**Kick-off: standard-size digital servo for radio-controlled helicopters**

Our customer builds control sets for a large model helicopter maker and meets that maker in price talks every year. They need a rotary servo that tilts the swashplate, 30,000 a year. The works cost should be no more than €11 in the first year, with room to fall about 3% a year. Tooling has to pay for itself within two years.

**Fit.** The body drops through a 41 x 20.5 mm opening, lead end first. It hangs on four rubber mounts, which need 4.5 mm holes on a 48 x 10 mm pattern. The output axis lies on the centreline, 14 mm inboard of one hole pair. There is 34 mm below the mounting face and 16 mm above it. Existing arms use the 23-tooth, 5.9 mm spline and a 2.6 mm self-tapping screw. Mass is at most 55 g.

**Work.** At 6 V we need 0.64 N m stalled, 0.21 N m running and 430 degrees per second unloaded, over 90 degrees each way. The link pulls on an arm 15 mm long. In flight the load reverses constantly.

**Supply.** The receiver gives 4.8 to 6 V and the usual pulse signal on three 0.64 mm square pins at 2.54 mm pitch. The servo may draw 7.8 W at stall. The lead must reach 250 mm from the case.

**Surroundings.** It flies outdoors in dry weather, at -10 to 50 °C, with random vibration of 0.04 g²/Hz.

**Repair.** Models crash. The customer's bench must be able to renew a broken drive train with a screwdriver, without soldering or a press.

**Our means.** We have milling, turning, moulding, stamping and assembly in house. Regular suppliers cover die casting, sintering, gear cutting, extrusion, rubber, circuit boards, surface treatment and catalogue parts.

The designer's answer:

**What the swashplate asks**

The stall torque on a 15 mm arm is a link force of 0.64 / 0.015 = 43 N, and the running torque gives 14 N. The opening leaves me a body about 39 x 19 mm. I settle on 39 x 19.2, which clears by 1 mm at each end and 0.65 mm at each side. Everything else has to fit that width.

For fast reversals I want little rotor inertia, so I take a coreless brushed motor, 17 mm across and 17 long. It turns at 14,000 rpm at 6 V and stalls at 5.1 mN m and 1.3 A, which is the permitted 7.8 W. An iron-cored motor would be cheaper, but its heavier rotor has to be turned round at every correction.

The ratio then has almost no freedom. The controller itself draws about 10 mA, so it holds the motor to 1.29 A and 5.06 mN m. At 90% efficiency a stage over four stages, the torque needs 0.64 / (0.00506 x 0.656) = 193. The speed allows at most 84,000 / 430 = 195. I choose 9:49, 11:49, 9:31 and 12:28, which multiply to 195. With 48 teeth on the first wheel it would be 191, 1% short of the torque.

**Four stages in a 17 mm wide room**

Three stages would save a gear. But the last wheel fills the width at 28 teeth of module 0.55, 16.3 mm over its tips. The other two stages would then need 9:1 each, and a wheel of 81 teeth at module 0.3 is 24 mm across. So there are four stages.

Laid out in a row, the four centre distances add up to 37.7 mm, longer than the inside of the case before any wheel has a radius. I fold the train on two fixed pins instead. Gears one and three share the middle pin, 11 mm from the output, and gear two runs on a far pin 9 mm beyond it. The motor stands upright below, 8.7 mm from the middle pin. That puts it almost under the far pin, so the far pin needs a bridge over the motor's pinion. I shape gear two like a hat that covers the bridge.

At stall the last mesh carries 0.64 / 0.0077 = 83 N, and gear three's wheel takes another 44 N in the same direction. Held only in the frame, the 2 mm middle pin would see about 950 N mm, or 1,200 MPa. With its upper end in a socket of the cover it sees about 295 N mm, or 380 MPa. Both pins therefore stand in blind seats at both ends. They slide in frame and cover alike, since a bent pin pressed into the frame couldn't be renewed without a press.

**Where the money goes in the gears**

A train of cut metal gears would survive crashes better. It would also be heavier, and every wheel would need cutting. At €11 I mould the wheels and keep brass for two small pinions. Under their tooth roots the motor pinion has 0.36 mm of wall and the first gear's pinion 0.33 mm, too little for plastic.

The first wheel carries about 4 N at its teeth and can be acetal, moulded round its brass pinion. I estimate 70 to 90 MPa at the roots of the later gears at stall, which is too much for acetal. Gear two and the output are PBT with 30% glass, and gear three is PA6 with 30% glass, so that unlike plastics meet in both plastic meshes. The wheels carry 0.05 to 0.07 mm of backlash.

**Holding and reading the output**

Two ball bearings carry the output gear. The upper one, 6 x 10 x 3, sits in the cover. Its 6 mm bore passes over the spline, so cover and bearing lift off together. The lower one, 5 x 8 x 2.5, sits inside the gear on a hollow boss of the frame. Their centres are 9.85 mm apart. At stall, with the link level with the spline, link and teeth together can put 73 N on the upper bearing and 99 N on the lower. The boss, 6.6 mm across at its foot to clear gear one, sees 99 N x 5.85 mm there, about 27 MPa against some 130 MPa for glass-filled PBT. Its sharp foot still needs a fillet, and fatigue there has to be worked out. The lower bearing is small for its load and gets a stall test, once its static rating is checked against the 99 N.

For feedback I compare a magnet and sensor chip with a potentiometer. The magnet doesn't wear, but the 5 kΩ potentiometer costs less and its 220 degrees cover the travel. It hangs under the frame in line with the output, and its flatted shaft passes through the hollow boss into the gear. Four slim ribs in the socket crush by 0.05 mm and take out the play. A lug on the gear meets ribs in the cover at 96 degrees each way, 6 beyond the working range.

**A metal band round the motor**

At the running current of 0.42 A the winding gives off 0.42² x 4.6 Ω = 0.81 W. An all-plastic case would keep that heat in. A fully milled aluminium case would cost too much, and a die-cast one would add a tool and machining. I make only the middle of metal: a 15.5 mm slice of 6063 extrusion with the motor's seat in its section, sawn, faced, notched for the lead and anodised. Heat-conducting adhesive fills the 0.1 mm gap round the can. The band's outside is 1,800 mm². With air moving past at about 20 W/m²K it would run some 23 K above the air.

Frame, cover and cap are moulded in PBT with 30% glass, which hardly swells with damp. All three come from straight-pull moulds without slides, which keeps the tooling cheap. Lips locate the stack, and four 2 x 32 screws from below cut their threads in the cover. The cover carries the flanges, 2.3 mm thick, with the four mounting holes open to the tips through 3.3 mm slots.

**Board and wires**

One board lies flat under the motor, soldered to its terminals. A foam pad, squeezed from 2.4 to 1.6 mm, presses it against the motor's back and two legs of the frame, so that vibration doesn't work the solder. The board carries the controller, an H-bridge and a current shunt. The controller's firmware, not part of this design yet, is to hold the motor's stall current to 1.29 A, and to cut it to 0.42 A after 2 s of overload. Three thin wires with a service loop and a keyed plug join the potentiometer. The 300 mm lead leaves through a rubber grommet trapped between cap and band.

**Building and opening it**

The motor, with its pinion pressed on, is screwed into the frame with thread lock, then the potentiometer. Both pins slide into their seats by hand. Gear one, gear two, the output gear and gear three go on in that order, the output gear pushed onto the potentiometer's shaft with a fixture behind the potentiometer. They are greased, and the cover follows. The band slides over the glued can. The board, with lead and grommet, is plugged to the potentiometer below the band, then pushed in and soldered to the motor. Cap, screws and label finish it.

For repair the four screws come out, cap and band are held in place, and the cover lifts off. The bearings' inner rings and the pins slide, so gears and pins come off by hand.

**Check against the memo**

- Opening: met, 39 x 19.2 mm in 41 x 20.5 mm. The grommet stands out 6.6 mm, so that end goes in first, tilted.
- Mounts, axis position, arm screw and receiver pins: met, 4.5 mm holes on 48 x 10 mm, axis 24 - 10 = 14 mm inboard, 2.1 mm pilot hole, 2.54 mm pitch.
- Spline: 23 teeth, about 5.85 mm over the rounded tips against 5.9 mm nominal. Its fit in existing arms is to be tested.
- Height: met as drawn, 30.5 mm below the mounting face and 14.1 mm above. The wider gear teeth asked for below make the servo taller, and it is still to be checked that they keep within the 3.5 mm left below the face and 1.9 mm above.
- Mass: not shown. The pieces come to 47 g and the lead to about 4 g, against 55 g; with board components, adhesive and grease it has to be weighed.
- Torque: 0.00506 x 0.656 x 195 = 0.647 N m calculated, a margin of only 1%. At 50 °C copper has about 12% more resistance than at 20 °C, which leaves 0.58 N m: missed. It needs a motor of lower resistance. To be tested, as is 0.21 N m running.
- Speed: 84,000 / 195 = 431 degrees per second calculated, before friction, which takes more than the 0.2% to spare: missed. The new motor must also turn faster. That costs torque per ampere, so its resistance has to be low enough for more than 1.29 A in the winding at stall within the 7.8 W. To be tested.
- Travel: met, 90 degrees each way, with stops at 96.
- Stall power: no margin by calculation, 6 V x (1.29 A + 0.01 A) = 7.8 W for motor and controller. Without the controller's limit on the motor's stall current it would be 7.86 W. The new motor needs its own limit, set low enough to cover the error of the current measurement. To be tested.
- Lead: met, about 280 mm outside the case against 250 mm.
- Supply down to 4.8 V, pulse signal, temperature and vibration: to be tested.
- Constant reversal: missed. The gear teeth have little margin at stall and 50 °C. A tooth that breaks in flight can drop the helicopter on someone, so before release gears two, three and the output need wider teeth. Their widths, the longer middle pin and the height of the case have to be worked out together, and the teeth tested for reversing load at 50 °C. The model doesn't have them yet.
- Repair: met for gears two and three and for both pins, which slide out of the frame. Gear one lies under the output gear, which must first come off the potentiometer's shaft and then go back on. The spare output gear comes with its lower bearing pressed in, but only one screw holds the potentiometer while the gear is pushed on, so that is to be tested, and a second screw added if it yields. The motor's pinion is pressed in place and the motor is bonded in, so I sell frame, motor, band, potentiometer, board and lead as one spare, joined and soldered, at much of a servo's price. With it a burnt motor or a broken motor pinion takes only the four case screws, but the output gear has to be pushed on here too and waits for the same test.
- Cost, its yearly fall and tooling payback: not costed, which has to be done from quotes before release. Moulded gears, the sawn band, the potentiometer and the slide-free case moulds serve it.

Three weak spots remain. There is no clutch, so a crash can strip teeth. I estimate 1.6 degrees of lost motion at the output; the potentiometer sees it, but the arm can still rattle within it. Whether the swashplate can take that is still to be asked of the customer. And there are no gaskets, which suits dry weather only.

design.py (build123d, millimetres) builds the pieces and their assembly, and ends with product, the parts list, where each made piece names the folder of its shop programs. Its other words: bodies: what moves as one, the first standing still; joins: how the copies of a body hold; joints: a tree, each at 0 in the pose drawn; stops: copies that meet at the end of a range; couples: gears, screws, belts and cables; cables: drawn only; order: each copy with the way it comes from, and how far; show: about six seconds of the product at work; part_of: the larger machine; in_place: wound, tied or threaded where it sits; yearly: how many are made in a year; spec: the ratings, loads, sizes and flows of such a product; drives: what moves each axis; tools: tool points with their payload; tolerances: datums, sizes and fits that matter, by piece. Part 1 of 2:

FILE: design.py
"""Standard-size digital helicopter servo: coreless motor, four spur stages, potentiometer, control board."""

from math import acos, cos, pi, radians, sin, tan

from build123d import *


# Case. Names that end in _Z are heights above the underside of the cap.
CASE_L, CASE_W, CORNER_R = 39, 19.2, 1.2
BAND_Z, FRAME_Z, COVER_Z = 6, 21.5, 27.5
DRAFT = 0.6  # degrees
WALL, BAND_SIDE = 1.6, 1  # the cap, and the band's lead end; the band's sides
COVER_WALL, PLATE, FLOOR = 1.1, 1.2, 1  # cover's sides; deck and roof; cap's floor
SCREW_X, SCREW_Y = 17.3, 7.4
SCREW_D, SCREW_L, SCREW_HEAD_D, SCREW_HEAD_H = 2, 32, 3.5, 1.4
SCREW_CLEAR_D, SCREW_PILOT_D, SCREW_POINT, SCREW_PITCH, SCREW_THREAD_L = 2.3, 1.7, 0.6, 0.9, 10
LOBE_R, COVER_LOBE_R = 2.2, 1.95  # corner posts round the screws
NOTCH, NOTCH_H = 4.2, 1.5  # corner recesses for the screw heads
LIP_H, LIP_PLAY = 0.8, 0.04  # stepped lips between the case parts
TRAY_WALL = 1.65  # frame above the deck
ROOT_R = 0.35  # fillet of inside corners
RIM, REBATE_H = 0.8, 1  # what the cover's rebate leaves of its wall, and its depth
BAND_PLAY, BAND_LIP_X, BAND_LIP_L, FRAME_LIP_T = 0.1, 6.2, 16.6, 0.9  # lips that enter the band's bore as extruded
HORN_T, HORN_GAP, SLIT_W, BORE_R = 1.2, 10, 1.4, 0.4  # horns of the motor's seat, slits of the screw channels, fillets
SEAM = 0.1  # broken edge between cover and frame

# Cover
FLANGE_Z, FLANGE_T, FLANGE_L, FLANGE_W, FLANGE_BLEND, BLEND_W = 30.5, 2.3, 55, 18.8, 1.1, 16
MOUNT_L, MOUNT_W, MOUNT_D, MOUNT_SLOT = 48, 10, 4.5, 3.3  # standard servo mounting pattern
RIB_T, RIB_FLAT, FLANGE_FLARE, FLARE_W = 1.2, 1.9, 1.2, 19.16
SHOULDER_Z, BEVEL_Z, ROOF_Z = 36.3, 38.5, 39
SHOULDER_R, BEVEL_W, ROOF_W = 0.4, 17, 15.8
CREASE_X, CREASE_W, FACET_X, TAIL_X, TAIL_R = -11.4, 15.2, -9.8, 17.9, 4.5  # the roof's outline
STRIP_X, STRIP_W, STRIP_H, STRIP_PITCH = -18.6, 1.1, 0.12, 2
STRIP_LENGTHS = (5.3, 6.7, 5.5, 4.5, 5.1)
LABEL_X, LABEL_L, LABEL_W, LABEL_R, LABEL_T, LABEL_GAP = -5, 9.3, 14.2, 0.9, 0.3, 0.2
BOSS_D, BOSS_Z, BOSS_EDGE, BOSS_BLEND, SHAFT_HOLE_D = 12.3, 41, 0.4, 0.5, 6.3
CEILING_Z, EAVES_Z, CEILING_W = ROOF_Z - PLATE, 35.4, 14.6

# Gear train: pinion teeth, wheel teeth, module, profile shift (+ on the pinion, - on the wheel), pressure angle, backlash
STAGES = ((9, 49, 0.3, 0.42, 20, 0.07), (11, 49, 0.3, 0.25, 25, 0.05), (9, 31, 0.45, 0.2, 25, 0.06), (12, 28, 0.55, 0.15, 22.5, 0.055))
ROOT_RISE = 0.4  # height in modules at which the round root runs into the flank
CENTRES = [module * (pinion + wheel) / 2 for pinion, wheel, module, *_ in STAGES]
OUTPUT_X = 10
MIDDLE_X = OUTPUT_X - CENTRES[3]
FAR_X = MIDDLE_X - CENTRES[2]
MOTOR_X = MIDDLE_X - CENTRES[0]
DECK_Z = FRAME_Z + PLATE
GEAR1_Z, GEAR_GAP, END_PLAY = 23.8, 0.3, 0.2
FACES = (1.2, 1.7, 3.4, 4.9)  # face widths of the four wheels
GEAR2_Z = GEAR1_Z + FACES[0] + GEAR_GAP
OUTPUT_Z = GEAR2_Z + FACES[1] + GEAR_GAP
GEAR3_Z = OUTPUT_Z - END_PLAY
WHEEL3_Z = OUTPUT_Z + FACES[3] + GEAR_GAP
TRAIN_TOP_Z = WHEEL3_Z + FACES[2]
PINION_Z, PINION_L, PINION_BORE = 23.5, 1.8, 1.485
GEAR1_BORE, GEAR1_GROOVE = 2.03, (3.2, 0.5)  # reamed; diameter and width of the groove that holds the wheel on the pinion
HAT_R, HAT_WALL, HUB_R = 4.6, 1, 1.6  # gear 2
GEAR3_GROOVE = (4.1, 5.2, 1.7)  # inner radius, outer radius, depth
MIDDLE_PIN, FAR_PIN, PIN_TOP_Z = (2, 16), (1.5, 10), 37.9  # diameter and length
PIN_SLIP, PIN_LEAD = 0.01, 0.15  # play in frame and cover; lead-in of the pins' holes
GEAR2_RUN, GEAR3_RUN = 0.05, 0.06  # play of the moulded gears on their pins
FAR_SLOT = 0.1  # the far pin's socket in the cover is a slot, longer than wide by this
MIDDLE_BOSS_R, FAR_BOSS_R, THRUST_R = 2.3, 1.5, 1.3  # bosses of the pins, gear 3's thrust collar
HOOD_R, HOOD_BORE_R, HOOD_Z, POST_R, POST_Z = 3, 1.95, 25.7, 1.8, 29.7  # bridge over the motor pinion
STAY_T, COVER_STAY_Z, DECK_STAY_Z = 1, 36.6, 25.4  # ribs that tie the loaded bosses to the side walls
LIP_GAP = 6.6  # in the frame's lips, beside the output wheel

# Output
TRAVEL, STOP_ANGLE = 90, 96  # degrees each way from neutral: the controller's range, and the stops beyond it
SPLINE_TEETH, SPLINE_D, SPLINE_Z, SPLINE_TOP_Z = 23, 5.9, 41.2, 44.6  # 23-tooth servo spline
SPLINE_VEES, SPLINE_TIP_R = (6.05, 5.25), 0.18  # diameters at which its flanks would meet; rounding
ARM_HOLE_D, ARM_MOUTH_D, ARM_HOLE_L = 2.1, 2.6, 7  # pilot for the 2.6 self-tapping arm screw
UPPER_BEARING, UPPER_Z = (6, 10, 3), 36.9  # MR106ZZ: bore, outside, width
LOWER_BEARING = (5, 8, 2.5)  # MR85ZZ
RING_T, LEAD_IN = 0.5, 0.3  # bearing ring's land, chamfers
PRESS, SLIP = 0.03, 0.01  # interference of the outer rings; play of the inner rings, which part by hand
OUTPUT_HUB_R, OUTPUT_RIM_R = 3.4, 5.4
LUG_W, LUG_R, LUG_Z, STOP_T, STOP_L = 1.8, 6.8, 36, 1.1, 3.3  # end stop

# Motor: a coreless motor of the standard 1717 size
MOTOR_D, MOTOR_L, MOTOR_Z, MOTOR_CAP_L, BOND = 17, 17, 20.4, 2.8, 0.1  # bond: the gap to its seat in the band
MOTOR_BOSS_D, MOTOR_BOSS_H, MOTOR_SHAFT_D, MOTOR_SHAFT_L = 5, 1, 1.5, 5
MOTOR_SCREW_Y, MOTOR_SCREW_D, MOTOR_SCREW_L, MOTOR_THREAD_L = 5, 1.6, 4, 2.5
MOTOR_PAD_R = 1.9  # bosses of its screws
MOTOR_TAIL_D, MOTOR_TAIL_H, TAB_Y, TAB = 4, 0.7, 5.8, (1.2, 0.3, 1.6)  # rear bearing and terminals
SEAT_R = MOTOR_D / 2 + BOND

# Potentiometer
POT_W, POT_H, POT_POCKET_H = 11, 6.3, 2.4
POT_Z = FRAME_Z - POT_H
POT_BUSH_D, POT_BUSH_H, POT_SHAFT_D, POT_FLAT, POT_TOP_Z = 4.5, 2.4, 3, 0.7, 33.7  # flat: from the axis
POT_EAR_X, POT_EAR_T, POT_EAR_W, POT_BOSS_R, POT_SCREW_L = -7.8, 2, 5, 2, 6
KEY_PLAY, KEY_TOP_Z = 0.11, 35.5  # the output gear's socket for the shaft
CRUSH_Y, CRUSH_R, CRUSH, CRUSH_L = 0.9, 0.15, 0.05, 1.2  # ribs in it: radius, bite and length on the shaft
POT_PINS, POT_PIN_L = [(x, -4.6) for x in (-2.5, 0, 2.5)], 2

# Board, pad, grommet and lead
BOARD_T, BOARD_W, BOARD_X0, BOARD_X1, BOARD_NECK_W, BOARD_NOTCH_X = 0.8, 15.6, -17.4, 16.6, 8.2, 14.8
BOARD_TOP_Z = MOTOR_Z - MOTOR_L
BOARD_Z = BOARD_TOP_Z - BOARD_T
BOARD_HOLE_D, TAB_HOLE_D, LEAD_HOLE_D = 4.4, 1.5, 1
LEAD_HOLES = [(13, y) for y in (-2.1, 0, 2.1)]  # ground, supply, signal
LEG_X, LEG_Y, LEG_R, LEDGE_R = 13.8, 6.8, 1.15, 3.6  # the frame's legs on the board, and the cap's ledges under it
SOCKET_X, SOCKET_Y, SOCKET, SOCKET_PITCH = 9.05, 5.35, (5, 2.9, 4.25), 1  # JST SH, 3-way, top entry
POT_PLUG, POT_PLUG_IN, POT_PLUG_KEY, POT_PLUG_GRIP = (4, 1.9, 5), 3, (0.3, 0.6), 0.02  # its plug: size, depth in the socket, key ribs, their grip
POT_PLUG_Z = BOARD_TOP_Z + SOCKET[2] - POT_PLUG_IN
LOOP_TOP_Z, LOOP_LOW_Z = 14.2, 6.2  # service loop of the potentiometer's wires
PAD_X, PAD_L, PAD_W, PAD_R, PAD_T = 8.3, 7, 13, 1, 2.4  # squeezed by a third
CORE_D, WIRE_D, LEAD_TWIST = 1.3, 0.7, 45
NECK_W, NECK_H, COLLAR, COLLAR_T, TAIL_L = 5.6, 3, 0.5, 1, 6.6  # grommet
SQUEEZE = 0.2  # a fifth of its wall, so that it grips the lead
PLUG, PLUG_PITCH, PLUG_KEY = (14, 7.9, 2.6), 2.54, 0.7  # 3-way servo plug
COIL_X, COIL_R, COIL_QUARTERS, PLUG_X = 82, 13, 10, 66  # the lead is 300 long and lies in a coil

CORNERS = [(sx * SCREW_X, sy * SCREW_Y) for sx in (-1, 1) for sy in (-1, 1)]
UP = (Align.CENTER, Align.CENTER, Align.MIN)
DOWN = (Align.CENTER, Align.CENTER, Align.MAX)
SLOPE = tan(radians(DRAFT))


def polar(radius, angle):
    return radius * cos(angle), radius * sin(angle)


def tip_radius(stage, wheel):
    pinion_teeth, wheel_teeth, module, shift, *_ = STAGES[stage]
    return module * (wheel_teeth / 2 + 1 - shift if wheel else pinion_teeth / 2 + 1 + shift)


def teeth(stage, wheel, z=0):
    """Involute teeth with round roots. A pinion has a tooth on +x; a wheel has a gap on -x and carries the backlash."""
    pinion_teeth, wheel_teeth, module, shift, pressure_angle, backlash = STAGES[stage]
    count, shift = (wheel_teeth, -shift) if wheel else (pinion_teeth, shift)
    alpha, pitch_r, step = radians(pressure_angle), module * count / 2, 2 * pi / count
    base_r, tip_r, root_r = pitch_r * cos(alpha), tip_radius(stage, wheel), pitch_r - module * (1.25 - shift)
    foot_r = max(base_r, root_r + ROOT_RISE * module)
    thickness = module * (pi / 2 + 2 * shift * tan(alpha)) - (backlash if wheel else 0)
    flank = []
    for share in (0, 0.2, 0.55, 1):
        radius = foot_r + share * (tip_r - foot_r)
        roll = acos(min(base_r / radius, 1))
        flank.append((radius, thickness / (2 * pitch_r) + tan(alpha) - alpha - tan(roll) + roll))
    first = pi + step / 2 if wheel else 0
    with BuildSketch(Plane.XY.offset(z)) as outline:
        with BuildLine():
            for middle in (first + k * step for k in range(count)):
                rising = [polar(radius, middle - half) for radius, half in flank]
                falling = [polar(radius, middle + half) for radius, half in reversed(flank)]
                Spline(*rising)
                Line(rising[-1], falling[0])
                Spline(*falling)
                ThreePointArc(falling[-1], polar(root_r, middle + step / 2), polar(foot_r, middle + step - flank[0][1]))
        make_face()
    return outline.sketch


def room(wall, lobe_r, z=0):
    """The inside of the case: a rectangle less the four corner posts."""
    with BuildSketch(Plane.XY.offset(z)) as outline:
        Rectangle(CASE_L - 2 * wall, CASE_W - 2 * wall)
        with Locations(*[(x * (1 + lobe_r / SCREW_X), y * (1 + lobe_r / SCREW_Y)) for x, y in CORNERS]):
            RectangleRounded(4 * lobe_r, 4 * lobe_r, lobe_r, mode=Mode.SUBTRACT)
    return outline.sketch


def drafted_room(wall, lobe_r, mouth, floor):
    """Sections of a moulded room at its mouth and its floor."""
    lean = abs(floor - mouth) * SLOPE
    return [room(wall, lobe_r, mouth), room(wall + lean, lobe_r + lean, floor)]


def band_lips(z, thick):
    """Two straight lips that enter the band's bore, between the motor's seat and the corner posts."""
    with BuildSketch(Plane.XY.offset(z)) as outline:
        with Locations((BAND_LIP_X, 0)):
            with GridLocations(0, CASE_W - 2 * (BAND_SIDE + BAND_PLAY) - thick, 1, 2):
                Rectangle(BAND_LIP_L, thick)
    return outline.sketch


def crown(z, front_x, front_w, facet_x, width, tail_x, tail_r, facet_r):
    """A level section of the cover: a facet at each corner of the motor end, a radius at each of the lead end."""
    with BuildSketch(Plane.XY.offset(z)) as outline:
        with BuildLine():
            for side in (-1, 1):
                RadiusArc((front_x, side * front_w / 2), (facet_x, side * width / 2), side * facet_r)
                Line((facet_x, side * width / 2), (tail_x - tail_r, side * width / 2))
                RadiusArc((tail_x - tail_r, side * width / 2), (tail_x, side * (width / 2 - tail_r)), side * tail_r)
            Line((front_x, -front_w / 2), (front_x, front_w / 2))
            Line((tail_x, tail_r - width / 2), (tail_x, width / 2 - tail_r))
        make_face()
    return outline.sketch


def square_crown(z, inset):
    end, width = CASE_L / 2 - inset, CASE_W - 2 * inset
    return crown(z, -end, width - 2 * SHOULDER_R, SHOULDER_R - end, width, end, SHOULDER_R, SHOULDER_R)


def turned(x, *points, rounded=None):
    """A half section (radius, height) about the upright axis at x; its corners at the height `rounded` are filleted."""
    with BuildSketch(Plane.XZ) as outline:
        Polygon(*[(x + radius, z) for radius, z in points], align=None)
        if rounded is not None:
            fillet(outline.vertices().filter_by(lambda v: abs(v.Y - rounded) < 0.01 and v.X > x + 0.01), ROOT_R)
    return outline.sketch


def upright(x):
    return Axis((x, 0, 0), (0, 0, 1))


def pin_sockets(z, play):
    """A hole for the middle pin and a slot for the far one: both are close across the line of centres, where the tooth forces act."""
    with BuildSketch(Plane.XY.offset(z)) as outline:
        with Locations((MIDDLE_X, 0)):
            Circle((MIDDLE_PIN[0] + play) / 2)
        with Locations((FAR_X, 0)):
            SlotCenterToCenter(FAR_SLOT, FAR_PIN[0] + play)
    return outline.sketch


def make_top_cover():
    flange, shoulder, roof, boss = (z - COVER_Z for z in (FLANGE_Z, SHOULDER_Z, ROOF_Z, BOSS_Z))
    eaves, ceiling, thrust, bearing = (z - COVER_Z for z in (EAVES_Z, CEILING_Z, TRAIN_TOP_Z + END_PLAY, UPPER_Z))
    flange_top, lean = flange + FLANGE_T, (shoulder - flange) * SLOPE
    end_x, share = CASE_L / 2 - lean, (ROOF_Z - BEVEL_Z) / (ROOF_Z - SHOULDER_Z)
    slope = Plane((-end_x, 0, shoulder), x_dir=(CREASE_X + end_x, 0, roof - shoulder), z_dir=(shoulder - roof, 0, CREASE_X + end_x))
    seat_r, seat_top = (UPPER_BEARING[1] - PRESS) / 2, bearing + UPPER_BEARING[2]
    with BuildPart() as hollow:
        loft(drafted_room(COVER_WALL, COVER_LOBE_R, 0, ceiling), ruled=True)
        with BuildPart(mode=Mode.INTERSECT):
            loft([square_crown(eaves, COVER_WALL), crown(ceiling, CREASE_X + END_PLAY, CEILING_W - 1, FACET_X, CEILING_W, TAIL_X - COVER_WALL, TAIL_R - COVER_WALL, 10)], ruled=True)
            extrude(square_crown(eaves, COVER_WALL), -eaves)
    with BuildPart() as cover:
        # walls, bevels and roof
        with BuildSketch():
            RectangleRounded(CASE_L, CASE_W, CORNER_R)
        extrude(amount=flange)
        chamfer(cover.edges().group_by(Axis.Z)[0], SEAM)
        bevel = crown(BEVEL_Z - COVER_Z, CREASE_X - share * (CREASE_X + end_x), CREASE_W + share * (CASE_W - 2 * (lean + SHOULDER_R) - CREASE_W),
                      FACET_X, BEVEL_W, TAIL_X + share * (end_x - TAIL_X), TAIL_R + SHOULDER_R, 30)
        loft([square_crown(flange, 0), square_crown(shoulder, lean), bevel, crown(roof, CREASE_X, CREASE_W, FACET_X, ROOF_W, TAIL_X, TAIL_R, 10)], ruled=True)
        # flanges with slotted holes; their sides flare into the walls
        with BuildSketch(Plane.XY.offset(flange)):
            RectangleRounded(FLANGE_L, FLANGE_W, CORNER_R)
            flare = [(CASE_L / 2 - SHOULDER_R + FLANGE_FLARE, FLANGE_W / 2), (CASE_L / 2 - SHOULDER_R, FLARE_W / 2)]
            flare += [(-x, y) for x, y in reversed(flare)]
            Polygon(*flare, *[(-x, -y) for x, y in flare], align=None)
            with GridLocations(MOUNT_L, MOUNT_W, 2, 2):
                Circle(MOUNT_D / 2, mode=Mode.SUBTRACT)
            with GridLocations(FLANGE_L, MOUNT_W, 2, 2):
                Rectangle(FLANGE_L - MOUNT_L, MOUNT_SLOT, mode=Mode.SUBTRACT)
        extrude(amount=FLANGE_T, taper=DRAFT)
        # blends and ribs between flange and end wall
        with BuildSketch(Plane.XZ):
            with Locations((0, flange_top)):
                Rectangle(2 * (end_x + FLANGE_BLEND), 2 * FLANGE_BLEND)
            with Locations(*[(side * (end_x + FLANGE_BLEND), flange_top + FLANGE_BLEND) for side in (-1, 1)]):
                Circle(FLANGE_BLEND, mode=Mode.SUBTRACT)
        extrude(amount=BLEND_W / 2, both=True)
        with BuildSketch(Plane.XY.offset(flange_top)):
            Rectangle(FLANGE_L - 2 * END_PLAY, RIB_T)
        rib = extrude(amount=shoulder - flange_top - END_PLAY / 2, taper=DRAFT, mode=Mode.PRIVATE)
        with BuildSketch(Plane.XZ):
            tip, knee = FLANGE_L / 2 - END_PLAY, end_x + RIB_FLAT
            Polygon((-tip, flange_top), (tip, flange_top), (knee, shoulder), (-knee, shoulder), align=None)
        add(rib & extrude(amount=RIB_T, both=True, mode=Mode.PRIVATE))
        # strips on the slope, label recess, output boss
        with BuildSketch(slope):
            for k, length in enumerate(STRIP_LENGTHS):
                with Locations((STRIP_X + end_x + length / 2, (k - 2) * STRIP_PITCH)):
                    Rectangle(length, STRIP_W)
        extrude(amount=STRIP_H, taper=25)
        with BuildSketch(Plane.XY.offset(roof)):
            with Locations((LABEL_X, 0)):
                RectangleRounded(LABEL_L, LABEL_W, LABEL_R)
        extrude(amount=-LABEL_T, mode=Mode.SUBTRACT)
        with Locations((OUTPUT_X, 0, roof)):
            Cone(BOSS_D / 2, BOSS_D / 2 - (boss - roof) * SLOPE, boss - roof, align=UP)
        rims = [edge for edge in cover.edges().filter_by(GeomType.CIRCLE) if edge.is_closed and edge.radius > BOSS_D / 2 - END_PLAY]
        fillet([edge for edge in rims if edge.arc_center.Z > boss - END_PLAY], BOSS_EDGE)
        fillet([edge for edge in rims if edge.arc_center.Z < roof + END_PLAY], BOSS_BLEND)
        # gear room and the rebate for the frame's lips
        add(hollow.part, mode=Mode.SUBTRACT)
        extrude(room(RIM, COVER_LOBE_R), REBATE_H, mode=Mode.SUBTRACT)
        # seat of the upper bearing; its shoulder touches the outer ring only
        revolve(turned(OUTPUT_X, (0, bearing), (seat_r + COVER_WALL, bearing), (seat_r + COVER_WALL + END_PLAY, ceiling + END_PLAY), (0, ceiling + END_PLAY)), upright(OUTPUT_X))
        revolve(turned(OUTPUT_X, (0, bearing), (seat_r + LEAD_IN, bearing), (seat_r, bearing + LEAD_IN), (seat_r, seat_top), (seat_r - RING_T, seat_top),
                       (seat_r - RING_T, seat_top + END_PLAY), (SHAFT_HOLE_D / 2, seat_top + END_PLAY), (SHAFT_HOLE_D / 2, boss), (0, boss)), upright(OUTPUT_X), mode=Mode.SUBTRACT)
        # sockets of the gear pins; a rib across the roof stays the middle one
        with BuildSketch(Plane.XY.offset(COVER_STAY_Z - COVER_Z)):
            with Locations((MIDDLE_X, 0)):
                Rectangle(STAY_T, CEILING_W + 2 * COVER_WALL)
        extrude(amount=CEILING_Z - COVER_STAY_Z + END_PLAY, taper=-DRAFT)
        for x, radius in ((MIDDLE_X, MIDDLE_BOSS_R), (FAR_X, FAR_BOSS_R)):
            with Locations((x, 0, thrust)):
                Cone(radius, radius + LEAD_IN, ceiling - thrust + END_PLAY, align=UP)
        extrude(pin_sockets(thrust, PIN_SLIP), PIN_TOP_Z + END_PLAY - COVER_Z - thrust, mode=Mode.SUBTRACT)
        extrude(pin_sockets(thrust, PIN_SLIP + 2 * PIN_LEAD), PIN_LEAD, taper=45, mode=Mode.SUBTRACT)
        # two L-shaped ribs that the output's lug meets flat, beyond the controller's range
        face = LUG_W / 2 - (WHEEL3_Z - OUTPUT_Z - LOWER_BEARING[2] - LEAD_IN - PLATE) * SLOPE
        stop_in, stop_out = seat_r + LEAD_IN, CASE_W / 2 - COVER_WALL + RING_T
        with BuildSketch(Plane.XY.offset(WHEEL3_Z - COVER_Z)):
            for side in (-1, 1):
                with Locations(Location((OUTPUT_X, 0), side * STOP_ANGLE)):
                    for radial, round_about in ((stop_out - stop_in, STOP_T), (STOP_T, STOP_L)):
                        with Locations((stop_in + radial / 2, side * (face + round_about / 2))):
                            Rectangle(radial, round_about)
        ribs = extrude(amount=CEILING_Z - WHEEL3_Z + END_PLAY / 2, taper=-DRAFT, mode=Mode.PRIVATE)
        add(ribs & hollow.part)
        # pilot holes of the case screws
        with Locations(*CORNERS):
            Cylinder(SCREW_PILOT_D / 2, NOTCH_H + SCREW_L + 2 - COVER_Z, align=UP, mode=Mode.SUBTRACT)
            Cone(SCREW_CLEAR_D / 2, SCREW_PILOT_D / 2, LIP_H, align=UP, mode=Mode.SUBTRACT)
    return cover.part


def make_middle_frame():
    top, deck, motor, hood, post = (z - FRAME_Z for z in (COVER_Z, DECK_Z, MOTOR_Z, HOOD_Z, POST_Z))
    thrust, bearing, ear, board = (z - FRAME_Z for z in (GEAR1_Z, OUTPUT_Z, POT_Z + POT_EAR_T, BOARD_TOP_Z))
    spigot_r, bore_r, bush_r = (LOWER_BEARING[0] - SLIP) / 2, POT_SHAFT_D / 2 + END_PLAY / 2, POT_BUSH_D / 2 + LIP_PLAY
    spigot_top, bush_top = bearing + LOWER_BEARING[2], POT_BUSH_H + END_PLAY
    clear_r, wheel_r = tip_radius(0, True) + END_PLAY, tip_radius(3, True) + END_PLAY
    with BuildPart() as bridge:
        # hood over the motor pinion with the far pin's post, cut back clear of gear 1
        revolve(turned(MOTOR_X, (0, deck), (HOOD_R, deck), (HOOD_R - END_PLAY, hood + HAT_WALL), (0, hood + HAT_WALL)), upright(MOTOR_X))
        with Locations((FAR_X, 0, hood + HAT_WALL)):
            Cone(POST_R + END_PLAY, POST_R, post - hood - HAT_WALL, align=UP)
        revolve(turned(MIDDLE_X, (0, deck), (clear_r, deck), (clear_r + 0.04, hood), (clear_r + 0.08, post), (0, post)), upright(MIDDLE_X), mode=Mode.SUBTRACT)
    with BuildPart() as frame:
        with BuildSketch(Plane.XY.offset(top)):
            RectangleRounded(CASE_L, CASE_W, CORNER_R)
        extrude(amount=-top, taper=DRAFT)
        # tray over the deck, eased round the output wheel
        loft(drafted_room(TRAY_WALL, COVER_LOBE_R, top, deck), ruled=True, mode=Mode.SUBTRACT)
        fillet(frame.faces().filter_by(Plane.XY).filter_by_position(Axis.Z, deck - 0.01, deck + 0.01).edges(), ROOT_R)
        with Locations((OUTPUT_X, 0, top)):
            Cone(wheel_r - LIP_PLAY, wheel_r, top - bearing + GEAR_GAP, align=DOWN, mode=Mode.SUBTRACT)
        # lips into the band; the curved one centres the motor's seat
        with BuildSketch():
            with Locations((MOTOR_X, 0)):
                Circle(SEAT_R - BAND_PLAY)
                Circle(SEAT_R - BAND_PLAY - FRAME_LIP_T, mode=Mode.SUBTRACT)
            with Locations((MOTOR_X + MOTOR_D * 3 / 4, 0)):
                Rectangle(MOTOR_D, CASE_W, mode=Mode.SUBTRACT)
            add(band_lips(0, FRAME_LIP_T))
        extrude(amount=-LIP_H, taper=8)
        # lips into the cover
        with BuildSketch(Plane.XY.offset(top)):
            add(room(RIM + LIP_PLAY, COVER_LOBE_R + LIP_PLAY))
            Rectangle(CASE_L - 2 * TRAY_WALL, CASE_W - 2 * TRAY_WALL, mode=Mode.SUBTRACT)
            with Locations((OUTPUT_X, 0)):
                Rectangle(LIP_GAP, CASE_W, mode=Mode.SUBTRACT)
                Rectangle(CASE_W, LIP_GAP, mode=Mode.SUBTRACT)
        extrude(amount=LIP_H, taper=5)
        add(bridge.part)
        # seat of the motor: a centring ring and two screw bosses on one rib
        with BuildSketch(Plane.XY.offset(motor)):
            with Locations((MOTOR_X, 0)):
                Circle(MOTOR_BOSS_D / 2 + HAT_WALL)
                Rectangle(HAT_WALL, 2 * MOTOR_SCREW_Y)
                with GridLocations(0, 2 * MOTOR_SCREW_Y, 1, 2):
                    Circle(MOTOR_PAD_R)
        extrude(amount=-motor)
        seat_r = MOTOR_BOSS_D / 2 + LIP_PLAY / 2
        revolve(turned(MOTOR_X, (0, motor), (seat_r + LEAD_IN, motor), (seat_r, motor + LEAD_IN), (seat_r, 0), (HOOD_BORE_R + END_PLAY, 0),
                       (HOOD_BORE_R, hood), (0, hood)), upright(MOTOR_X), mode=Mode.SUBTRACT)
        with Locations(*[(MOTOR_X, side * MOTOR_SCREW_Y, motor) for side in (-1, 1)]):
            Cylinder(MOTOR_SCREW_D / 2 + END_PLAY / 2, deck - motor, align=UP, mode=Mode.SUBTRACT)
        # pocket and screw boss of the potentiometer
        with BuildSketch():
            with Locations((OUTPUT_X, 0)):
                Rectangle(POT_W + 2 * HAT_WALL + END_PLAY, POT_W - 4 * HAT_WALL)
                Rectangle(POT_W + END_PLAY, POT_W, mode=Mode.SUBTRACT)
        extrude(amount=-POT_POCKET_H, taper=DRAFT)
        with Locations((OUTPUT_X + POT_EAR_X, 0, ear)):
            Cone(POT_BOSS_R, POT_BOSS_R + END_PLAY / 2, -ear, align=UP)
            Cylinder(SCREW_PILOT_D / 2, POT_SCREW_L - POT_EAR_T + RING_T, align=UP, mode=Mode.SUBTRACT)
        # two legs against which the pad presses the board's free end
        with Locations((LEG_X, -LEG_Y), (LEG_X, LEG_Y)):
            Cone(LEG_R + board * SLOPE, LEG_R, -board, align=DOWN)
        # hollow boss of the lower bearing, stayed to the side walls; its shoulder touches the inner ring only
        with BuildSketch(Plane.XY.offset(deck)):
            with Locations((OUTPUT_X, 0)):
                Rectangle(STAY_T, CASE_W - TRAY_WALL)
        extrude(amount=DECK_STAY_Z - DECK_Z, taper=DRAFT)
        revolve(turned(OUTPUT_X, (0, deck), (OUTPUT_HUB_R - END_PLAY / 2, deck), (OUTPUT_HUB_R - END_PLAY, bearing - PLATE), (spigot_r + RING_T - END_PLAY / 2, bearing - LEAD_IN),
                       (spigot_r + RING_T - END_PLAY / 2, bearing), (spigot_r, bearing), (spigot_r, spigot_top - LEAD_IN), (spigot_r - LEAD_IN, spigot_top), (0, spigot_top)), upright(OUTPUT_X))
        revolve(turned(OUTPUT_X, (0, 0), (bush_r + LEAD_IN, 0), (bush_r, LEAD_IN), (bush_r, bush_top), (bore_r + END_PLAY / 2, bush_top + LEAD_IN),
                       (bore_r, spigot_top), (0, spigot_top)), upright(OUTPUT_X), mode=Mode.SUBTRACT)
        # seats of the gear pins, each on a solid floor; the pins slide in them
        with Locations((MIDDLE_X, 0, motor + END_PLAY)):
            Cylinder(MIDDLE_BOSS_R, thrust - motor - END_PLAY, align=UP)
        for x, mouth, (d, length) in ((MIDDLE_X, thrust, MIDDLE_PIN), (FAR_X, post, FAR_PIN)):
            hole_r = (d + PIN_SLIP) / 2
            with Locations((x, 0, mouth)):
                Cylinder(hole_r, mouth - (PIN_TOP_Z - length - FRAME_Z), align=DOWN, mode=Mode.SUBTRACT)
                Cone(hole_r, hole_r + PIN_LEAD, PIN_LEAD, align=DOWN, mode=Mode.SUBTRACT)
        with Locations(*CORNERS):
            Cone(SCREW_CLEAR_D / 2, SCREW_CLEAR_D / 2 - top * SLOPE, top, align=UP, mode=Mode.SUBTRACT)
    return frame.part


def band_bore():
    """The extrusion's one void: the motor's round seat, open between two horns to the room of the board, and a slit screw channel in each corner."""
    end = CASE_L / 2 - WALL
    with BuildSketch() as outline:
        with Locations(((MOTOR_X + end) / 2, 0)):
            Rectangle(end - MOTOR_X, CASE_W - 2 * BAND_SIDE)
        add(room(0, LOBE_R), mode=Mode.INTERSECT)
        with Locations((MOTOR_X, 0)):
            Circle(SEAT_R + HORN_T, mode=Mode.SUBTRACT)
            Circle(SEAT_R)
            Rectangle(2 * SEAT_R, HORN_GAP, align=(Align.MIN, Align.CENTER))
        fillet(outline.vertices().filter_by(lambda v: v.X > MOTOR_X and (abs(v.Y) > CASE_W / 2 - BAND_SIDE - 0.01 or v.X < 0 or v.X > end - 0.01)), BORE_R)
        for x, y in CORNERS:
            with Locations(Location((x, y), 45 if x * y > 0 else -45)):
                Circle(SCREW_CLEAR_D / 2)
                Rectangle(2 * LOBE_R, SLIT_W, align=(Align.MAX if x > 0 else Align.MIN, Align.CENTER))
    return outline.sketch


def make_band():
    height = FRAME_Z - BAND_Z
    with BuildPart() as band:
        with BuildSketch():
            RectangleRounded(CASE_L, CASE_W, CORNER_R)
        extrude(amount=height)
        extrude(band_bore(), height, mode=Mode.SUBTRACT)
        with Locations((CASE_L / 2, 0, 0)):
            Box(4 * WALL, NECK_W, NECK_H, mode=Mode.SUBTRACT)  # upper half of the grommet's notch
    return band.part


def make_bottom_cap():
    ledge = BOARD_Z - END_PLAY
    with BuildPart() as cap:
        with BuildSketch(Plane.XY.offset(BAND_Z)):
            RectangleRounded(CASE_L, CASE_W, CORNER_R)
        extrude(amount=-BAND_Z, taper=DRAFT)
        with BuildSketch(Plane.XY.offset(NOTCH_H)):
            with GridLocations(CASE_L, CASE_W, 2, 2):
                RectangleRounded(2 * NOTCH, 2 * NOTCH, NOTCH - CASE_L / 2 + SCREW_X)
        extrude(amount=-NOTCH_H, taper=-DRAFT, mode=Mode.SUBTRACT)
        # tray, eased round the motor; the floor rises round the recesses to ledges that catch the board's corners
        loft(drafted_room(WALL, LOBE_R, BAND_Z, ledge), ruled=True, mode=Mode.SUBTRACT)
        extrude(room(WALL + END_PLAY, LEDGE_R, ledge), FLOOR - ledge, taper=DRAFT, mode=Mode.SUBTRACT)
        fillet(cap.faces().filter_by(Plane.XY).filter_by_position(Axis.Z, FLOOR - 0.01, FLOOR + 0.01).edges(), ROOT_R)
        with Locations((MOTOR_X, 0, BAND_Z)):
            Cone(MOTOR_D / 2 - BAND_PLAY, MOTOR_D / 2, BAND_Z - BOARD_TOP_Z + LEAD_IN, align=DOWN, mode=Mode.SUBTRACT)
        extrude(band_lips(BAND_Z, WALL - BAND_SIDE - BAND_PLAY), LIP_H, taper=5)
        with Locations((CASE_L / 2, 0, BAND_Z)):
            Box(4 * WALL, NECK_W, NECK_H, mode=Mode.SUBTRACT)  # lower half of the grommet's notch
        with Locations(*[(x, y, BAND_Z) for x, y in CORNERS]):
            Cone(SCREW_CLEAR_D / 2 - BAND_Z * SLOPE, SCREW_CLEAR_D / 2, BAND_Z, align=DOWN, mode=Mode.SUBTRACT)
    return cap.part


def make_motor_pinion():
    with BuildPart() as pinion:
        extrude(teeth(0, False), PINION_L)
        Cylinder(PINION_BORE / 2, PINION_L, align=UP, mode=Mode.SUBTRACT)
    return pinion.part


def pin_bore(pin, play, bottom, top):
    radius = (pin[0] + play) / 2
    return turned(0, (0, bottom), (radius + PIN_LEAD, bottom), (radius, bottom + PIN_LEAD), (radius, top), (0, top))


def make_gear_1_pinion():
    length, (groove_d, groove_w) = GEAR3_Z - GEAR1_Z, GEAR1_GROOVE
    with BuildPart() as pinion:
        extrude(teeth(1, False), length)
        with BuildSketch(Plane.XY.offset(FACES[0] / 2)):
            Circle(groove_d)
            Circle(groove_d / 2, mode=Mode.SUBTRACT)
        extrude(amount=groove_w / 2, both=True, mode=Mode.SUBTRACT)
        Cylinder(GEAR1_BORE / 2, length, align=UP, mode=Mode.SUBTRACT)
    return pinion.part


def make_gear_1():
    """The wheel is moulded round the foot of its pinion, whose teeth key it."""
    with BuildPart() as gear:
        extrude(teeth(0, True), FACES[0])
        add(make_gear_1_pinion(), mode=Mode.SUBTRACT)
        Cylinder(GEAR1_BORE / 2, FACES[0], align=UP, mode=Mode.SUBTRACT)
    return gear.part


def make_gear_2():
    hub, crown_top, top = (z - GEAR2_Z for z in (POST_Z, WHEEL3_Z - GEAR_GAP, TRAIN_TOP_Z))
    lean, inside = crown_top * SLOPE, crown_top - HAT_WALL
    with BuildPart() as gear:
        extrude(teeth(1, True), FACES[1])
        # the hat covers the frame's hood and lifts the pinion to gear 3's wheel
        revolve(turned(0, (0, 0), (HAT_R + lean, 0), (HAT_R, crown_top - LEAD_IN), (HAT_R - LEAD_IN, crown_top), (0, crown_top)), Axis.Z)
        revolve(turned(0, (0, 0), (HAT_R - HAT_WALL + lean, 0), (HAT_R - HAT_WALL, inside),
                       (HUB_R + END_PLAY, inside), (HUB_R, hub), (0, hub), rounded=inside), Axis.Z, mode=Mode.SUBTRACT)
        extrude(teeth(2, False, crown_top), top - crown_top)
        revolve(pin_bore(FAR_PIN, GEAR2_RUN, hub, top), Axis.Z, mode=Mode.SUBTRACT)
    return gear.part


def make_gear_3():
    wheel, top = WHEEL3_Z - GEAR3_Z, TRAIN_TOP_Z - GEAR3_Z
    inner, outer, depth = GEAR3_GROOVE
    with BuildPart() as gear:
        Cylinder(THRUST_R, END_PLAY, align=UP)  # thrust collar, inside the tips of gear 2's wheel
        extrude(teeth(3, False, END_PLAY), wheel - END_PLAY)
        extrude(teeth(2, True, wheel), FACES[2])
        revolve(turned(0, (inner, wheel), (outer, wheel), (outer - END_PLAY / 2, wheel + depth), (inner + END_PLAY / 2, wheel + depth), rounded=wheel + depth), Axis.Z, mode=Mode.SUBTRACT)
        revolve(pin_bore(MIDDLE_PIN, GEAR3_RUN, 0, top), Axis.Z, mode=Mode.SUBTRACT)
    return gear.part


def flatted(z, play=0):
    """The section of the potentiometer's shaft: one flat, so that the output gear goes on one way only."""
    with BuildSketch(Plane.XY.offset(z)) as outline:
        Circle(POT_SHAFT_D / 2 + play)
        with Locations((POT_FLAT + play + POT_SHAFT_D / 2, 0)):
            Rectangle(POT_SHAFT_D, 2 * POT_SHAFT_D, mode=Mode.SUBTRACT)
    return outline.sketch


def make_output_gear():
    shoulder, spline, top, lug = (z - OUTPUT_Z for z in (UPPER_Z - END_PLAY, SPLINE_Z, SPLINE_TOP_Z, LUG_Z))
    seat_r, journal_r, width = (LOWER_BEARING[1] - PRESS) / 2, (UPPER_BEARING[0] - SLIP) / 2, LOWER_BEARING[2]
    web, web_top, taper = width + LEAD_IN, width + LEAD_IN + PLATE, END_PLAY / 4
    journal_top, key_top, grip = (z - OUTPUT_Z for z in (UPPER_Z + UPPER_BEARING[2], KEY_TOP_Z, POT_TOP_Z - END_PLAY - CRUSH_L))
    with BuildPart() as gear:
        extrude(teeth(3, True), FACES[3])
        # cored above the web; cup of the lower bearing
        revolve(turned(0, (0, web_top), (OUTPUT_RIM_R - taper, web_top), (OUTPUT_RIM_R, FACES[3]), (0, FACES[3]), rounded=web_top), Axis.Z, mode=Mode.SUBTRACT)
        revolve(turned(0, (0, 0), (seat_r + END_PLAY, 0), (seat_r, END_PLAY), (seat_r, width), (seat_r - RING_T, width), (seat_r - RING_T, web), (0, web)), Axis.Z, mode=Mode.SUBTRACT)
        # hub, journal of the upper bearing, and the stop lug
        revolve(turned(0, (0, web_top), (OUTPUT_HUB_R + 2 * taper, web_top), (OUTPUT_HUB_R, shoulder), (journal_r, shoulder), (journal_r, journal_top),
                       (SPLINE_D / 2, journal_top + LEAD_IN), (SPLINE_D / 2, spline), (0, spline)), Axis.Z)
        with BuildSketch(Plane.XY.offset(web_top)):
            with Locations(((LUG_R + OUTPUT_HUB_R - HAT_WALL) / 2, 0)):
                Rectangle(LUG_R - OUTPUT_HUB_R + HAT_WALL, LUG_W)
        extrude(amount=lug - web_top, taper=DRAFT)
        # spline with a chamfered end, and the arm screw's hole
        with BuildSketch(Plane.XY.offset(spline)) as serration:
            Polygon(*[polar(SPLINE_VEES[k % 2] / 2, k * pi / SPLINE_TEETH) for k in range(2 * SPLINE_TEETH)], align=None)
            fillet(serration.vertices(), SPLINE_TIP_R)
        extrude(amount=top - spline)
        revolve(turned(0, (SPLINE_D / 2 - 2 * END_PLAY, top), (SPLINE_D / 2 + END_PLAY, top - 3 * END_PLAY), (SPLINE_D / 2 + END_PLAY, top)), Axis.Z, mode=Mode.SUBTRACT)
        revolve(turned(0, (0, top), (ARM_MOUTH_D / 2, top), (ARM_HOLE_D / 2, top - LIP_H), (ARM_HOLE_D / 2 - ARM_HOLE_L * SLOPE, top - ARM_HOLE_L), (0, top - ARM_HOLE_L)), Axis.Z, mode=Mode.SUBTRACT)
        # socket for the potentiometer's shaft; its walls stay clear of it
        extrude(flatted(web, KEY_PLAY), key_top - web, taper=DRAFT, mode=Mode.SUBTRACT)
        extrude(flatted(web, KEY_PLAY + LEAD_IN), LEAD_IN, taper=45, mode=Mode.SUBTRACT)
        # four slim ribs, two on the flat and two on the round, crush under a thumb's push and take the play out of the feedback
        off = CRUSH_R - CRUSH
        for side in (-1, 1):
            with Locations((POT_FLAT + off, side * CRUSH_Y, grip), (*polar(POT_SHAFT_D / 2 + off, side * 3 * pi / 4), grip)):
                Cylinder(CRUSH_R, key_top - grip, align=UP)
                Cone(CRUSH, CRUSH_R, 2 * LEAD_IN, align=DOWN)
    return gear.part


def make_grommet():
    """Along x from the outside of the end wall."""
    with BuildPart() as grommet:
        with BuildSketch(Plane.YZ):
            RectangleRounded(NECK_W + 2 * COLLAR, NECK_H + 2 * COLLAR, COLLAR + LEAD_IN)
        with BuildSketch(Plane.YZ.offset(TAIL_L)):
            RectangleRounded(NECK_W, NECK_H, COLLAR + LEAD_IN)
        loft()
        with BuildSketch(Plane.YZ):
            Rectangle(NECK_W + 2 * SQUEEZE, NECK_H + 2 * SQUEEZE)
        extrude(amount=-WALL - END_PLAY / 2)
        with BuildSketch(Plane.YZ.offset(-WALL - END_PLAY / 2)):
            RectangleRounded(NECK_W + 2 * COLLAR, NECK_H + 2 * COLLAR, COLLAR)
        extrude(amount=-COLLAR_T)
        with BuildSketch(Plane.YZ):
            SlotOverall(3 * CORE_D, CORE_D)
        extrude(amount=TAIL_L, both=True, mode=Mode.SUBTRACT)
    return grommet.part


def make_label():
    with BuildPart() as label:
        with BuildSketch():
            RectangleRounded(LABEL_L - 2 * LABEL_GAP, LABEL_W - 2 * LABEL_GAP, LABEL_R - LABEL_GAP)
        extrude(amount=LABEL_T)
    return label.part


def make_insulating_pad():
    with BuildPart() as pad:
        with BuildSketch():
            RectangleRounded(PAD_L, PAD_W, PAD_R)
        extrude(amount=PAD_T)
    return pad.part


def board_corners():
    """The board is notched for the cap's posts."""
    side = [(BOARD_X1, BOARD_NECK_W / 2), (BOARD_NOTCH_X, BOARD_NECK_W / 2), (BOARD_NOTCH_X, BOARD_W / 2),
            (-BOARD_NOTCH_X, BOARD_W / 2), (-BOARD_NOTCH_X, BOARD_NECK_W / 2), (BOARD_X0, BOARD_NECK_W / 2)]
    return side + [(x, -y) for x, y in reversed(side)]


def board_outline():
    with BuildSketch() as outline:
        Polygon(*board_corners(), align=None)
        fillet(outline.vertices(), 0.8)
        with Locations((MOTOR_X, 0)):
            Circle(BOARD_HOLE_D / 2, mode=Mode.SUBTRACT)
    return outline.sketch


def make_control_board():
    with BuildPart() as board:
        extrude(board_outline(), BOARD_T)
        for places, d in (([(MOTOR_X, -TAB_Y), (MOTOR_X, TAB_Y)], TAB_HOLE_D), (LEAD_HOLES, LEAD_HOLE_D)):
            with Locations(*places):
                Cylinder(d / 2, BOARD_T, align=UP, mode=Mode.SUBTRACT)
    return board.part


def make_motor():
    """The can's front lies on z = 0."""
    with BuildPart() as motor:
        Cylinder(MOTOR_D / 2, MOTOR_L - MOTOR_CAP_L, align=DOWN)
        fillet(motor.edges().group_by(Axis.Z)[-1], 0.6)
        Cylinder(MOTOR_D / 2 - LEAD_IN, MOTOR_L, align=DOWN)
        Cylinder(MOTOR_TAIL_D / 2, MOTOR_L + MOTOR_TAIL_H, align=DOWN)
        Cylinder(MOTOR_BOSS_D / 2, MOTOR_BOSS_H, align=UP)
        with Locations((0, 0, MOTOR_BOSS_H)):
            Cylinder(MOTOR_SHAFT_D / 2 + 0.02, MOTOR_BOSS_H + MOTOR_L + MOTOR_TAIL_H, align=DOWN, mode=Mode.SUBTRACT)
        with GridLocations(0, 2 * MOTOR_SCREW_Y, 1, 2):
            Cylinder(MOTOR_SCREW_D / 2, MOTOR_THREAD_L, align=DOWN, mode=Mode.SUBTRACT)
        with Locations((0, -TAB_Y, -MOTOR_L), (0, TAB_Y, -MOTOR_L)):
            Box(*TAB, align=DOWN)
    return motor.part


def make_motor_shaft():
    """Its rear end lies open, and stands on the press's anvil while the pinion goes on."""
    with BuildPart() as shaft:
        with Locations((0, 0, MOTOR_SHAFT_L)):
            Cylinder(MOTOR_SHAFT_D / 2, MOTOR_SHAFT_L + MOTOR_L + MOTOR_TAIL_H, align=DOWN)
        chamfer(shaft.edges().group_by(Axis.Z)[-1], END_PLAY)
    return shaft.part


def make_potentiometer():
    """Its underside lies on z = 0."""
    with BuildPart() as pot:
        with BuildSketch():
            RectangleRounded(POT_W, POT_W, 0.8)
        extrude(amount=POT_H)
        Cylinder(POT_BUSH_D / 2, POT_H + POT_BUSH_H, align=UP)
        with BuildSketch():
            SlotCenterPoint((POT_EAR_X / 2, 0), (POT_EAR_X, 0), POT_EAR_W)
            with Locations((POT_EAR_X, 0)):
                Circle(SCREW_CLEAR_D / 2, mode=Mode.SUBTRACT)
        extrude(amount=POT_EAR_T)
        with Locations((0, 0, POT_EAR_T)):
            Cylinder(POT_SHAFT_D / 2 + 0.02, POT_H + POT_BUSH_H, align=UP, mode=Mode.SUBTRACT)
        with Locations(*POT_PINS):
            Box(WIRE_D, LEAD_IN, POT_PIN_L, align=DOWN)
    return pot.part


def make_potentiometer_shaft():
    flat = OUTPUT_Z + LOWER_BEARING[2] - POT_Z
    with BuildPart() as shaft:
        with Locations((0, 0, POT_EAR_T)):
            Cylinder(POT_SHAFT_D / 2, flat - POT_EAR_T, align=UP)
        extrude(flatted(flat), POT_TOP_Z - POT_Z - flat)
        chamfer(shaft.edges().group_by(Axis.Z)[-1], END_PLAY)
    return shaft.part


def pot_plug_section(z, grip=0):
    """The plug's body with a key rib on each end, off its middle."""
    with BuildSketch(Plane.XY.offset(z)) as outline:
        Rectangle(*POT_PLUG[:2])
        with Locations((0, (POT_PLUG[1] - POT_PLUG_KEY[1]) / 2)):
            Rectangle(POT_PLUG[0] + 2 * POT_PLUG_KEY[0] + grip, POT_PLUG_KEY[1])
    return outline.sketch


def make_pot_socket():
    with BuildPart() as socket:
        Box(*SOCKET, align=UP)
        extrude(pot_plug_section(SOCKET[2]), -POT_PLUG_IN, mode=Mode.SUBTRACT)
    return socket.part


def make_pot_plug():
    with BuildPart() as plug:
        extrude(pot_plug_section(0, POT_PLUG_GRIP), POT_PLUG[2])
        with Locations((0, 0, POT_PLUG[2])):
            with GridLocations(SOCKET_PITCH, 0, 3, 1):
                Box(WIRE_D, WIRE_D, POT_PLUG[2] / 2, align=DOWN, mode=Mode.SUBTRACT)
    return plug.part

def make_bearing_ring(size, outer):
    bore, outside, width = size
    inner_r = bore / 2 + RING_T
    with BuildPart() as ring:
        if outer:
            land, shield = outside / 2 - RING_T, END_PLAY / 2
            revolve(turned(0, (land, 0), (outside / 2, 0), (outside / 2, width), (land, width), (land, width - shield), (inner_r + 0.02, width - shield),
                           (inner_r + 0.02, shield), (land, shield)), Axis.Z)
        else:
            revolve(turned(0, (bore / 2, 0), (inner_r, 0), (inner_r, width), (bore / 2, width)), Axis.Z)
    return ring.part


def make_pin(d, length):
    """ISO 8734: a lead of 15 degrees at the foot, the other end rounded."""
    lead = 0.175 * d
    with BuildPart() as pin:
        revolve(turned(0, (0, 0), (d / 2 - lead * tan(radians(15)), 0), (d / 2, lead), (d / 2, length), (0, length)), Axis.Z)
        fillet(pin.edges().filter_by(GeomType.CIRCLE).group_by(Axis.Z)[-1], 0.08 * d)
    return pin.part


def make_screw(d, length, head_d, head_h, point):
    """A pan head with a cross recess; the shank points to -z."""
    with BuildPart() as screw:
        Cylinder(head_d / 2, head_h, align=UP)
        fillet(screw.edges().group_by(Axis.Z)[-1], head_h / 2)
        revolve(turned(0, (0, 0), (0, -length), (d / 2 - point / 2, -length), (d / 2, point - length), (d / 2, 0)), Axis.Z)
        with BuildSketch(Plane.XY.offset(head_h)):
            Rectangle(0.6 * head_d, 0.15 * head_d)
            Rectangle(0.15 * head_d, 0.6 * head_d)
        extrude(amount=-0.6 * head_h, mode=Mode.SUBTRACT)
    return screw.part


def make_plug():
    """The lead enters at x = 0; two chamfered edges key it in the receiver."""
    length, width, height = PLUG
    with BuildPart() as plug:
        Box(*PLUG, align=(Align.MIN, Align.CENTER, Align.CENTER))
        chamfer(plug.edges().filter_by(Axis.X).group_by(Axis.Z)[-1], PLUG_KEY)
        for y in (-PLUG_PITCH, 0, PLUG_PITCH):
            with Locations((0, y, 0)):
                Box(length / 3, CORE_D + LEAD_IN, CORE_D + LEAD_IN, mode=Mode.SUBTRACT)
            with Locations((length, y, 0)):
                Box(length, 0.7, 0.7, mode=Mode.SUBTRACT)  # for pins 0.64 square
            with Locations((length / 2, y, height / 2)):
                Box(length / 4, CORE_D, 2 * LEAD_IN, mode=Mode.SUBTRACT)  # contact's latch window
    return plug.part


def lead_way(k):
    """Core k of the lead, from its hole in the board through the grommet to the plug."""
    y, (hole_x, hole_y) = (k - 1) * CORE_D, LEAD_HOLES[k]
    floor_z, coil, (twist_y, twist_z) = PLUG[2] / 2, [], polar(y, radians(LEAD_TWIST))
    for quarter in range(COIL_QUARTERS + 1):
        along, across = polar(1, -quarter * pi / 2)
        place = [COIL_X - (COIL_R + y) * across, (COIL_R + y) * along - COIL_R, BAND_Z + (floor_z - BAND_Z) * quarter / COIL_QUARTERS]
        coil.append(["case", place, [along, across, 0]])
    return [["case", [hole_x, hole_y, BOARD_TOP_Z], [0.35, 0, 0.94]],
            ["case", [CASE_L / 2 - WALL - COLLAR_T, y, BAND_Z], [1, 0, 0]],
            ["case", [CASE_L / 2 + TAIL_L, y, BAND_Z], [1, 0, 0]],
            ["case", [(CASE_L / 2 + TAIL_L + COIL_X) / 2, twist_y, BAND_Z + twist_z - RING_T], [1, 0, 0]],
            *coil,
            ["case", [PLUG_X - PLUG[0] / 6, -2 * COIL_R - (k - 1) * PLUG_PITCH, floor_z], [-1, 0, 0]]]


def wire_way(k):
    """Wire k from the plug on the board to its pin on the potentiometer, folded in an S that lets the board come 20 out of the band."""
    plug_x, (pin_x, pin_y) = SOCKET_X + (k - 1) * SOCKET_PITCH, POT_PINS[k]
    bend_r, middle_x = (SOCKET_Y - pin_y) / 4, (plug_x + OUTPUT_X + pin_x) / 2
    return [["case", [plug_x, SOCKET_Y, POT_PLUG_Z + POT_PLUG[2]], [0, 0, 1]],
            ["case", [plug_x, SOCKET_Y, LOOP_TOP_Z - bend_r], [0, 0, 1]],
            ["case", [plug_x, SOCKET_Y - bend_r, LOOP_TOP_Z], [0, -1, 0]],
            ["case", [plug_x, SOCKET_Y - 2 * bend_r, LOOP_TOP_Z - bend_r], [0, 0, -1]],
            ["case", [plug_x, SOCKET_Y - 2 * bend_r, LOOP_LOW_Z + bend_r], [0, 0, -1]],
            ["case", [middle_x, pin_y + bend_r, LOOP_LOW_Z], [0, -1, 0]],
            ["case", [OUTPUT_X + pin_x, pin_y, LOOP_LOW_Z + bend_r], [0, 0, 1]],
            ["case", [OUTPUT_X + pin_x, pin_y, POT_Z - POT_PIN_L], [0, 0, 1]]]


if __name__ == "__main__":
    case_screw = make_screw(SCREW_D, SCREW_L, SCREW_HEAD_D, SCREW_HEAD_H, SCREW_POINT)
    motor_screw = make_screw(MOTOR_SCREW_D, MOTOR_SCREW_L, 3.2, 1.3, 0.2)
    assembly = Compound(children=[
        Location((0, 0, FRAME_Z)) * make_middle_frame(),  # Middle frame-1
        Location((0, 0, COVER_Z)) * make_top_cover(),  # Top cover-1
        Location((0, 0, BAND_Z)) * make_band(),  # Band-1
        Location((0, 0, 0)) * make_bottom_cap(),  # Bottom cap-1
        Location((LABEL_X, 0, ROOF_Z - LABEL_T)) * make_label(),  # Label-1
        Location((CASE_L / 2, 0, BAND_Z)) * make_grommet(),  # Grommet-1
        Location((MOTOR_X, 0, MOTOR_Z)) * make_motor(),  # Motor-1
        Location((MOTOR_X, 0, MOTOR_Z)) * make_motor_shaft(),  # Motor shaft-1
        Location((MOTOR_X, 0, PINION_Z)) * make_motor_pinion(),  # Motor pinion-1
        Location((MIDDLE_X, 0, GEAR1_Z)) * make_gear_1(),  # First gear-1
        Location((MIDDLE_X, 0, GEAR1_Z)) * make_gear_1_pinion(),  # First gear pinion-1
        Location((FAR_X, 0, GEAR2_Z)) * make_gear_2(),  # Second gear-1
        Location((MIDDLE_X, 0, GEAR3_Z)) * make_gear_3(),  # Third gear-1
        Location((OUTPUT_X, 0, OUTPUT_Z)) * make_output_gear(),  # Output gear-1
        Location((MIDDLE_X, 0, PIN_TOP_Z - MIDDLE_PIN[1])) * make_pin(*MIDDLE_PIN),  # Middle pin-1
        Location((FAR_X, 0, PIN_TOP_Z - FAR_PIN[1])) * make_pin(*FAR_PIN),  # Far pin-1
        Location((OUTPUT_X, 0, UPPER_Z)) * make_bearing_ring(UPPER_BEARING, True),  # Upper bearing outer ring-1
        Location((OUTPUT_X, 0, UPPER_Z)) * make_bearing_ring(UPPER_BEARING, False),  # Upper bearing inner ring-1
        Location((OUTPUT_X, 0, OUTPUT_Z)) * make_bearing_ring(LOWER_BEARING, True),  # Lower bearing outer ring-1
        Location((OUTPUT_X, 0, OUTPUT_Z)) * make_bearing_ring(LOWER_BEARING, False),  # Lower bearing inner ring-1
        Location((OUTPUT_X, 0, POT_Z)) * make_potentiometer(),  # Potentiometer-1
        Location((OUTPUT_X, 0, POT_Z)) * make_potentiometer_shaft(),  # Potentiometer shaft-1
        Location((0, 0, BOARD_Z)) * make_control_board(),  # Control board-1
        Location((SOCKET_X, SOCKET_Y, BOARD_TOP_Z)) * make_pot_socket(),  # Potentiometer socket-1
        Location((SOCKET_X, SOCKET_Y, POT_PLUG_Z)) * make_pot_plug(),  # Potentiometer plug-1
        Location((PAD_X, 0, FLOOR)) * make_insulating_pad(),  # Insulating pad-1
        Location((PLUG_X, -2 * COIL_R, PLUG[2] / 2), (0, 0, 180)) * make_plug(),  # Plug-1
        Location((OUTPUT_X + POT_EAR_X, 0, POT_Z), (180, 0, 0)) * make_screw(SCREW_D, POT_SCREW_L, SCREW_HEAD_D, SCREW_HEAD_H, SCREW_POINT),  # Potentiometer screw-1
        *[Location((MOTOR_X, side * MOTOR_SCREW_Y, DECK_Z)) * motor_screw for side in (-1, 1)],  # Motor screw, thread lock
        *[Location((x, y, NOTCH_H), (180, 0, 0)) * case_screw for x, y in CORNERS],  # Case screw
    ])

MOTOR = "coreless brushed DC motor 17 x 17, 6 V, 14000 rpm, stall 0.0051 N m at 1.3 A"
POT = "rotary potentiometer 11 mm, 5k linear, 220 deg, flatted 3 mm shaft, with three flying leads"
UPPER, LOWER = "ball bearing MR106ZZ 6 x 10 x 3", "ball bearing MR85ZZ 5 x 8 x 2.5"
FRAME_SEATS = ((MOTOR_X, MOTOR_Z + MOTOR_BOSS_H), (MIDDLE_X, GEAR1_Z - HAT_WALL), (FAR_X, POST_Z - HAT_WALL))
GEAR_POSITION = 0.095  # zone that the axes of motor and pins keep to
GEAR2_BAND, GEAR3_BAND = 0.032, 0.047  # plus or minus, on the bores that run on the pins
RATIOS = [-wheel / pinion for pinion, wheel, *_ in STAGES]


def spindle(name, body, x):
    return {"name": name, "type": "hinge", "on": "case", "moves": body, "at": [x, 0, OUTPUT_Z], "axis": [0, 0, 1]}


def lower(*copies, travel):
    return {"put": list(copies), "from": [0, 0, 1], "travel": travel}


def lift(*copies, travel):
    return {"put": list(copies), "from": [0, 0, -1], "travel": travel}


product = {
    "name": "Standard digital RC helicopter servo",
    "yearly": 30000,
    "part_of": "RC helicopter",
    "pieces": {
        "Top cover": {"folder": "top_cover", "material": "PBT-GF30", "finish": "black plastic"},
        "Middle frame": {"folder": "middle_frame", "material": "PBT-GF30", "finish": "black plastic"},
        "Band": {"folder": "band", "material": "aluminium 6063-T6", "finish": "aluminium"},
        "Bottom cap": {"folder": "bottom_cap", "material": "PBT-GF30", "finish": "black plastic"},
        "Label": {"folder": "label", "material": "PET", "finish": "black plastic"},
        "Grommet": {"folder": "grommet", "material": "rubber NBR", "finish": "black rubber"},
        "Motor pinion": {"folder": "motor_pinion", "material": "brass C360", "finish": "brass"},
        "First gear": {"folder": "gear_1", "material": "acetal (POM)", "finish": "white plastic"},
        "First gear pinion": {"folder": "gear_1_pinion", "material": "brass C360", "finish": "brass"},
        "Second gear": {"folder": "gear_2", "material": "PBT-GF30", "finish": "white plastic"},
        "Third gear": {"folder": "gear_3", "material": "PA6-GF30", "finish": "white plastic"},
        "Output gear": {"folder": "output_gear", "material": "PBT-GF30", "finish": "#f2ece2 plastic"},
        "Control board": {"folder": "control_board", "material": "FR4", "finish": "green plastic"},
        "Insulating pad": {"folder": "insulating_pad", "material": "foam", "finish": "dark grey foam"},
        "Motor": {"bought": MOTOR, "material": "steel", "finish": "zinc steel", "grams": 16,
                  "threads": [{"male": False, "d": MOTOR_SCREW_D, "pitch": 0.35, "from": [0, y, 0], "to": [0, y, -MOTOR_THREAD_L]} for y in (-MOTOR_SCREW_Y, MOTOR_SCREW_Y)]},
        "Motor shaft": {"bought": MOTOR, "material": "steel", "finish": "steel", "grams": 0.4},
        "Potentiometer": {"bought": POT, "material": "PBT-GF30", "finish": "black plastic", "grams": 1.6},
        "Potentiometer shaft": {"bought": POT, "material": "brass", "finish": "brass", "grams": 0.7},
        "Upper bearing outer ring": {"bought": UPPER, "material": "steel", "finish": "steel", "grams": 0.52},
        "Upper bearing inner ring": {"bought": UPPER, "material": "steel", "finish": "steel", "grams": 0.24},
        "Lower bearing outer ring": {"bought": LOWER, "material": "steel", "finish": "steel", "grams": 0.26},
        "Lower bearing inner ring": {"bought": LOWER, "material": "steel", "finish": "steel", "grams": 0.15},
        "Middle pin": {"bought": "hardened dowel pin 2 m6 x 16, steel, ISO 8734", "material": "steel", "finish": "steel", "grams": 0.39},
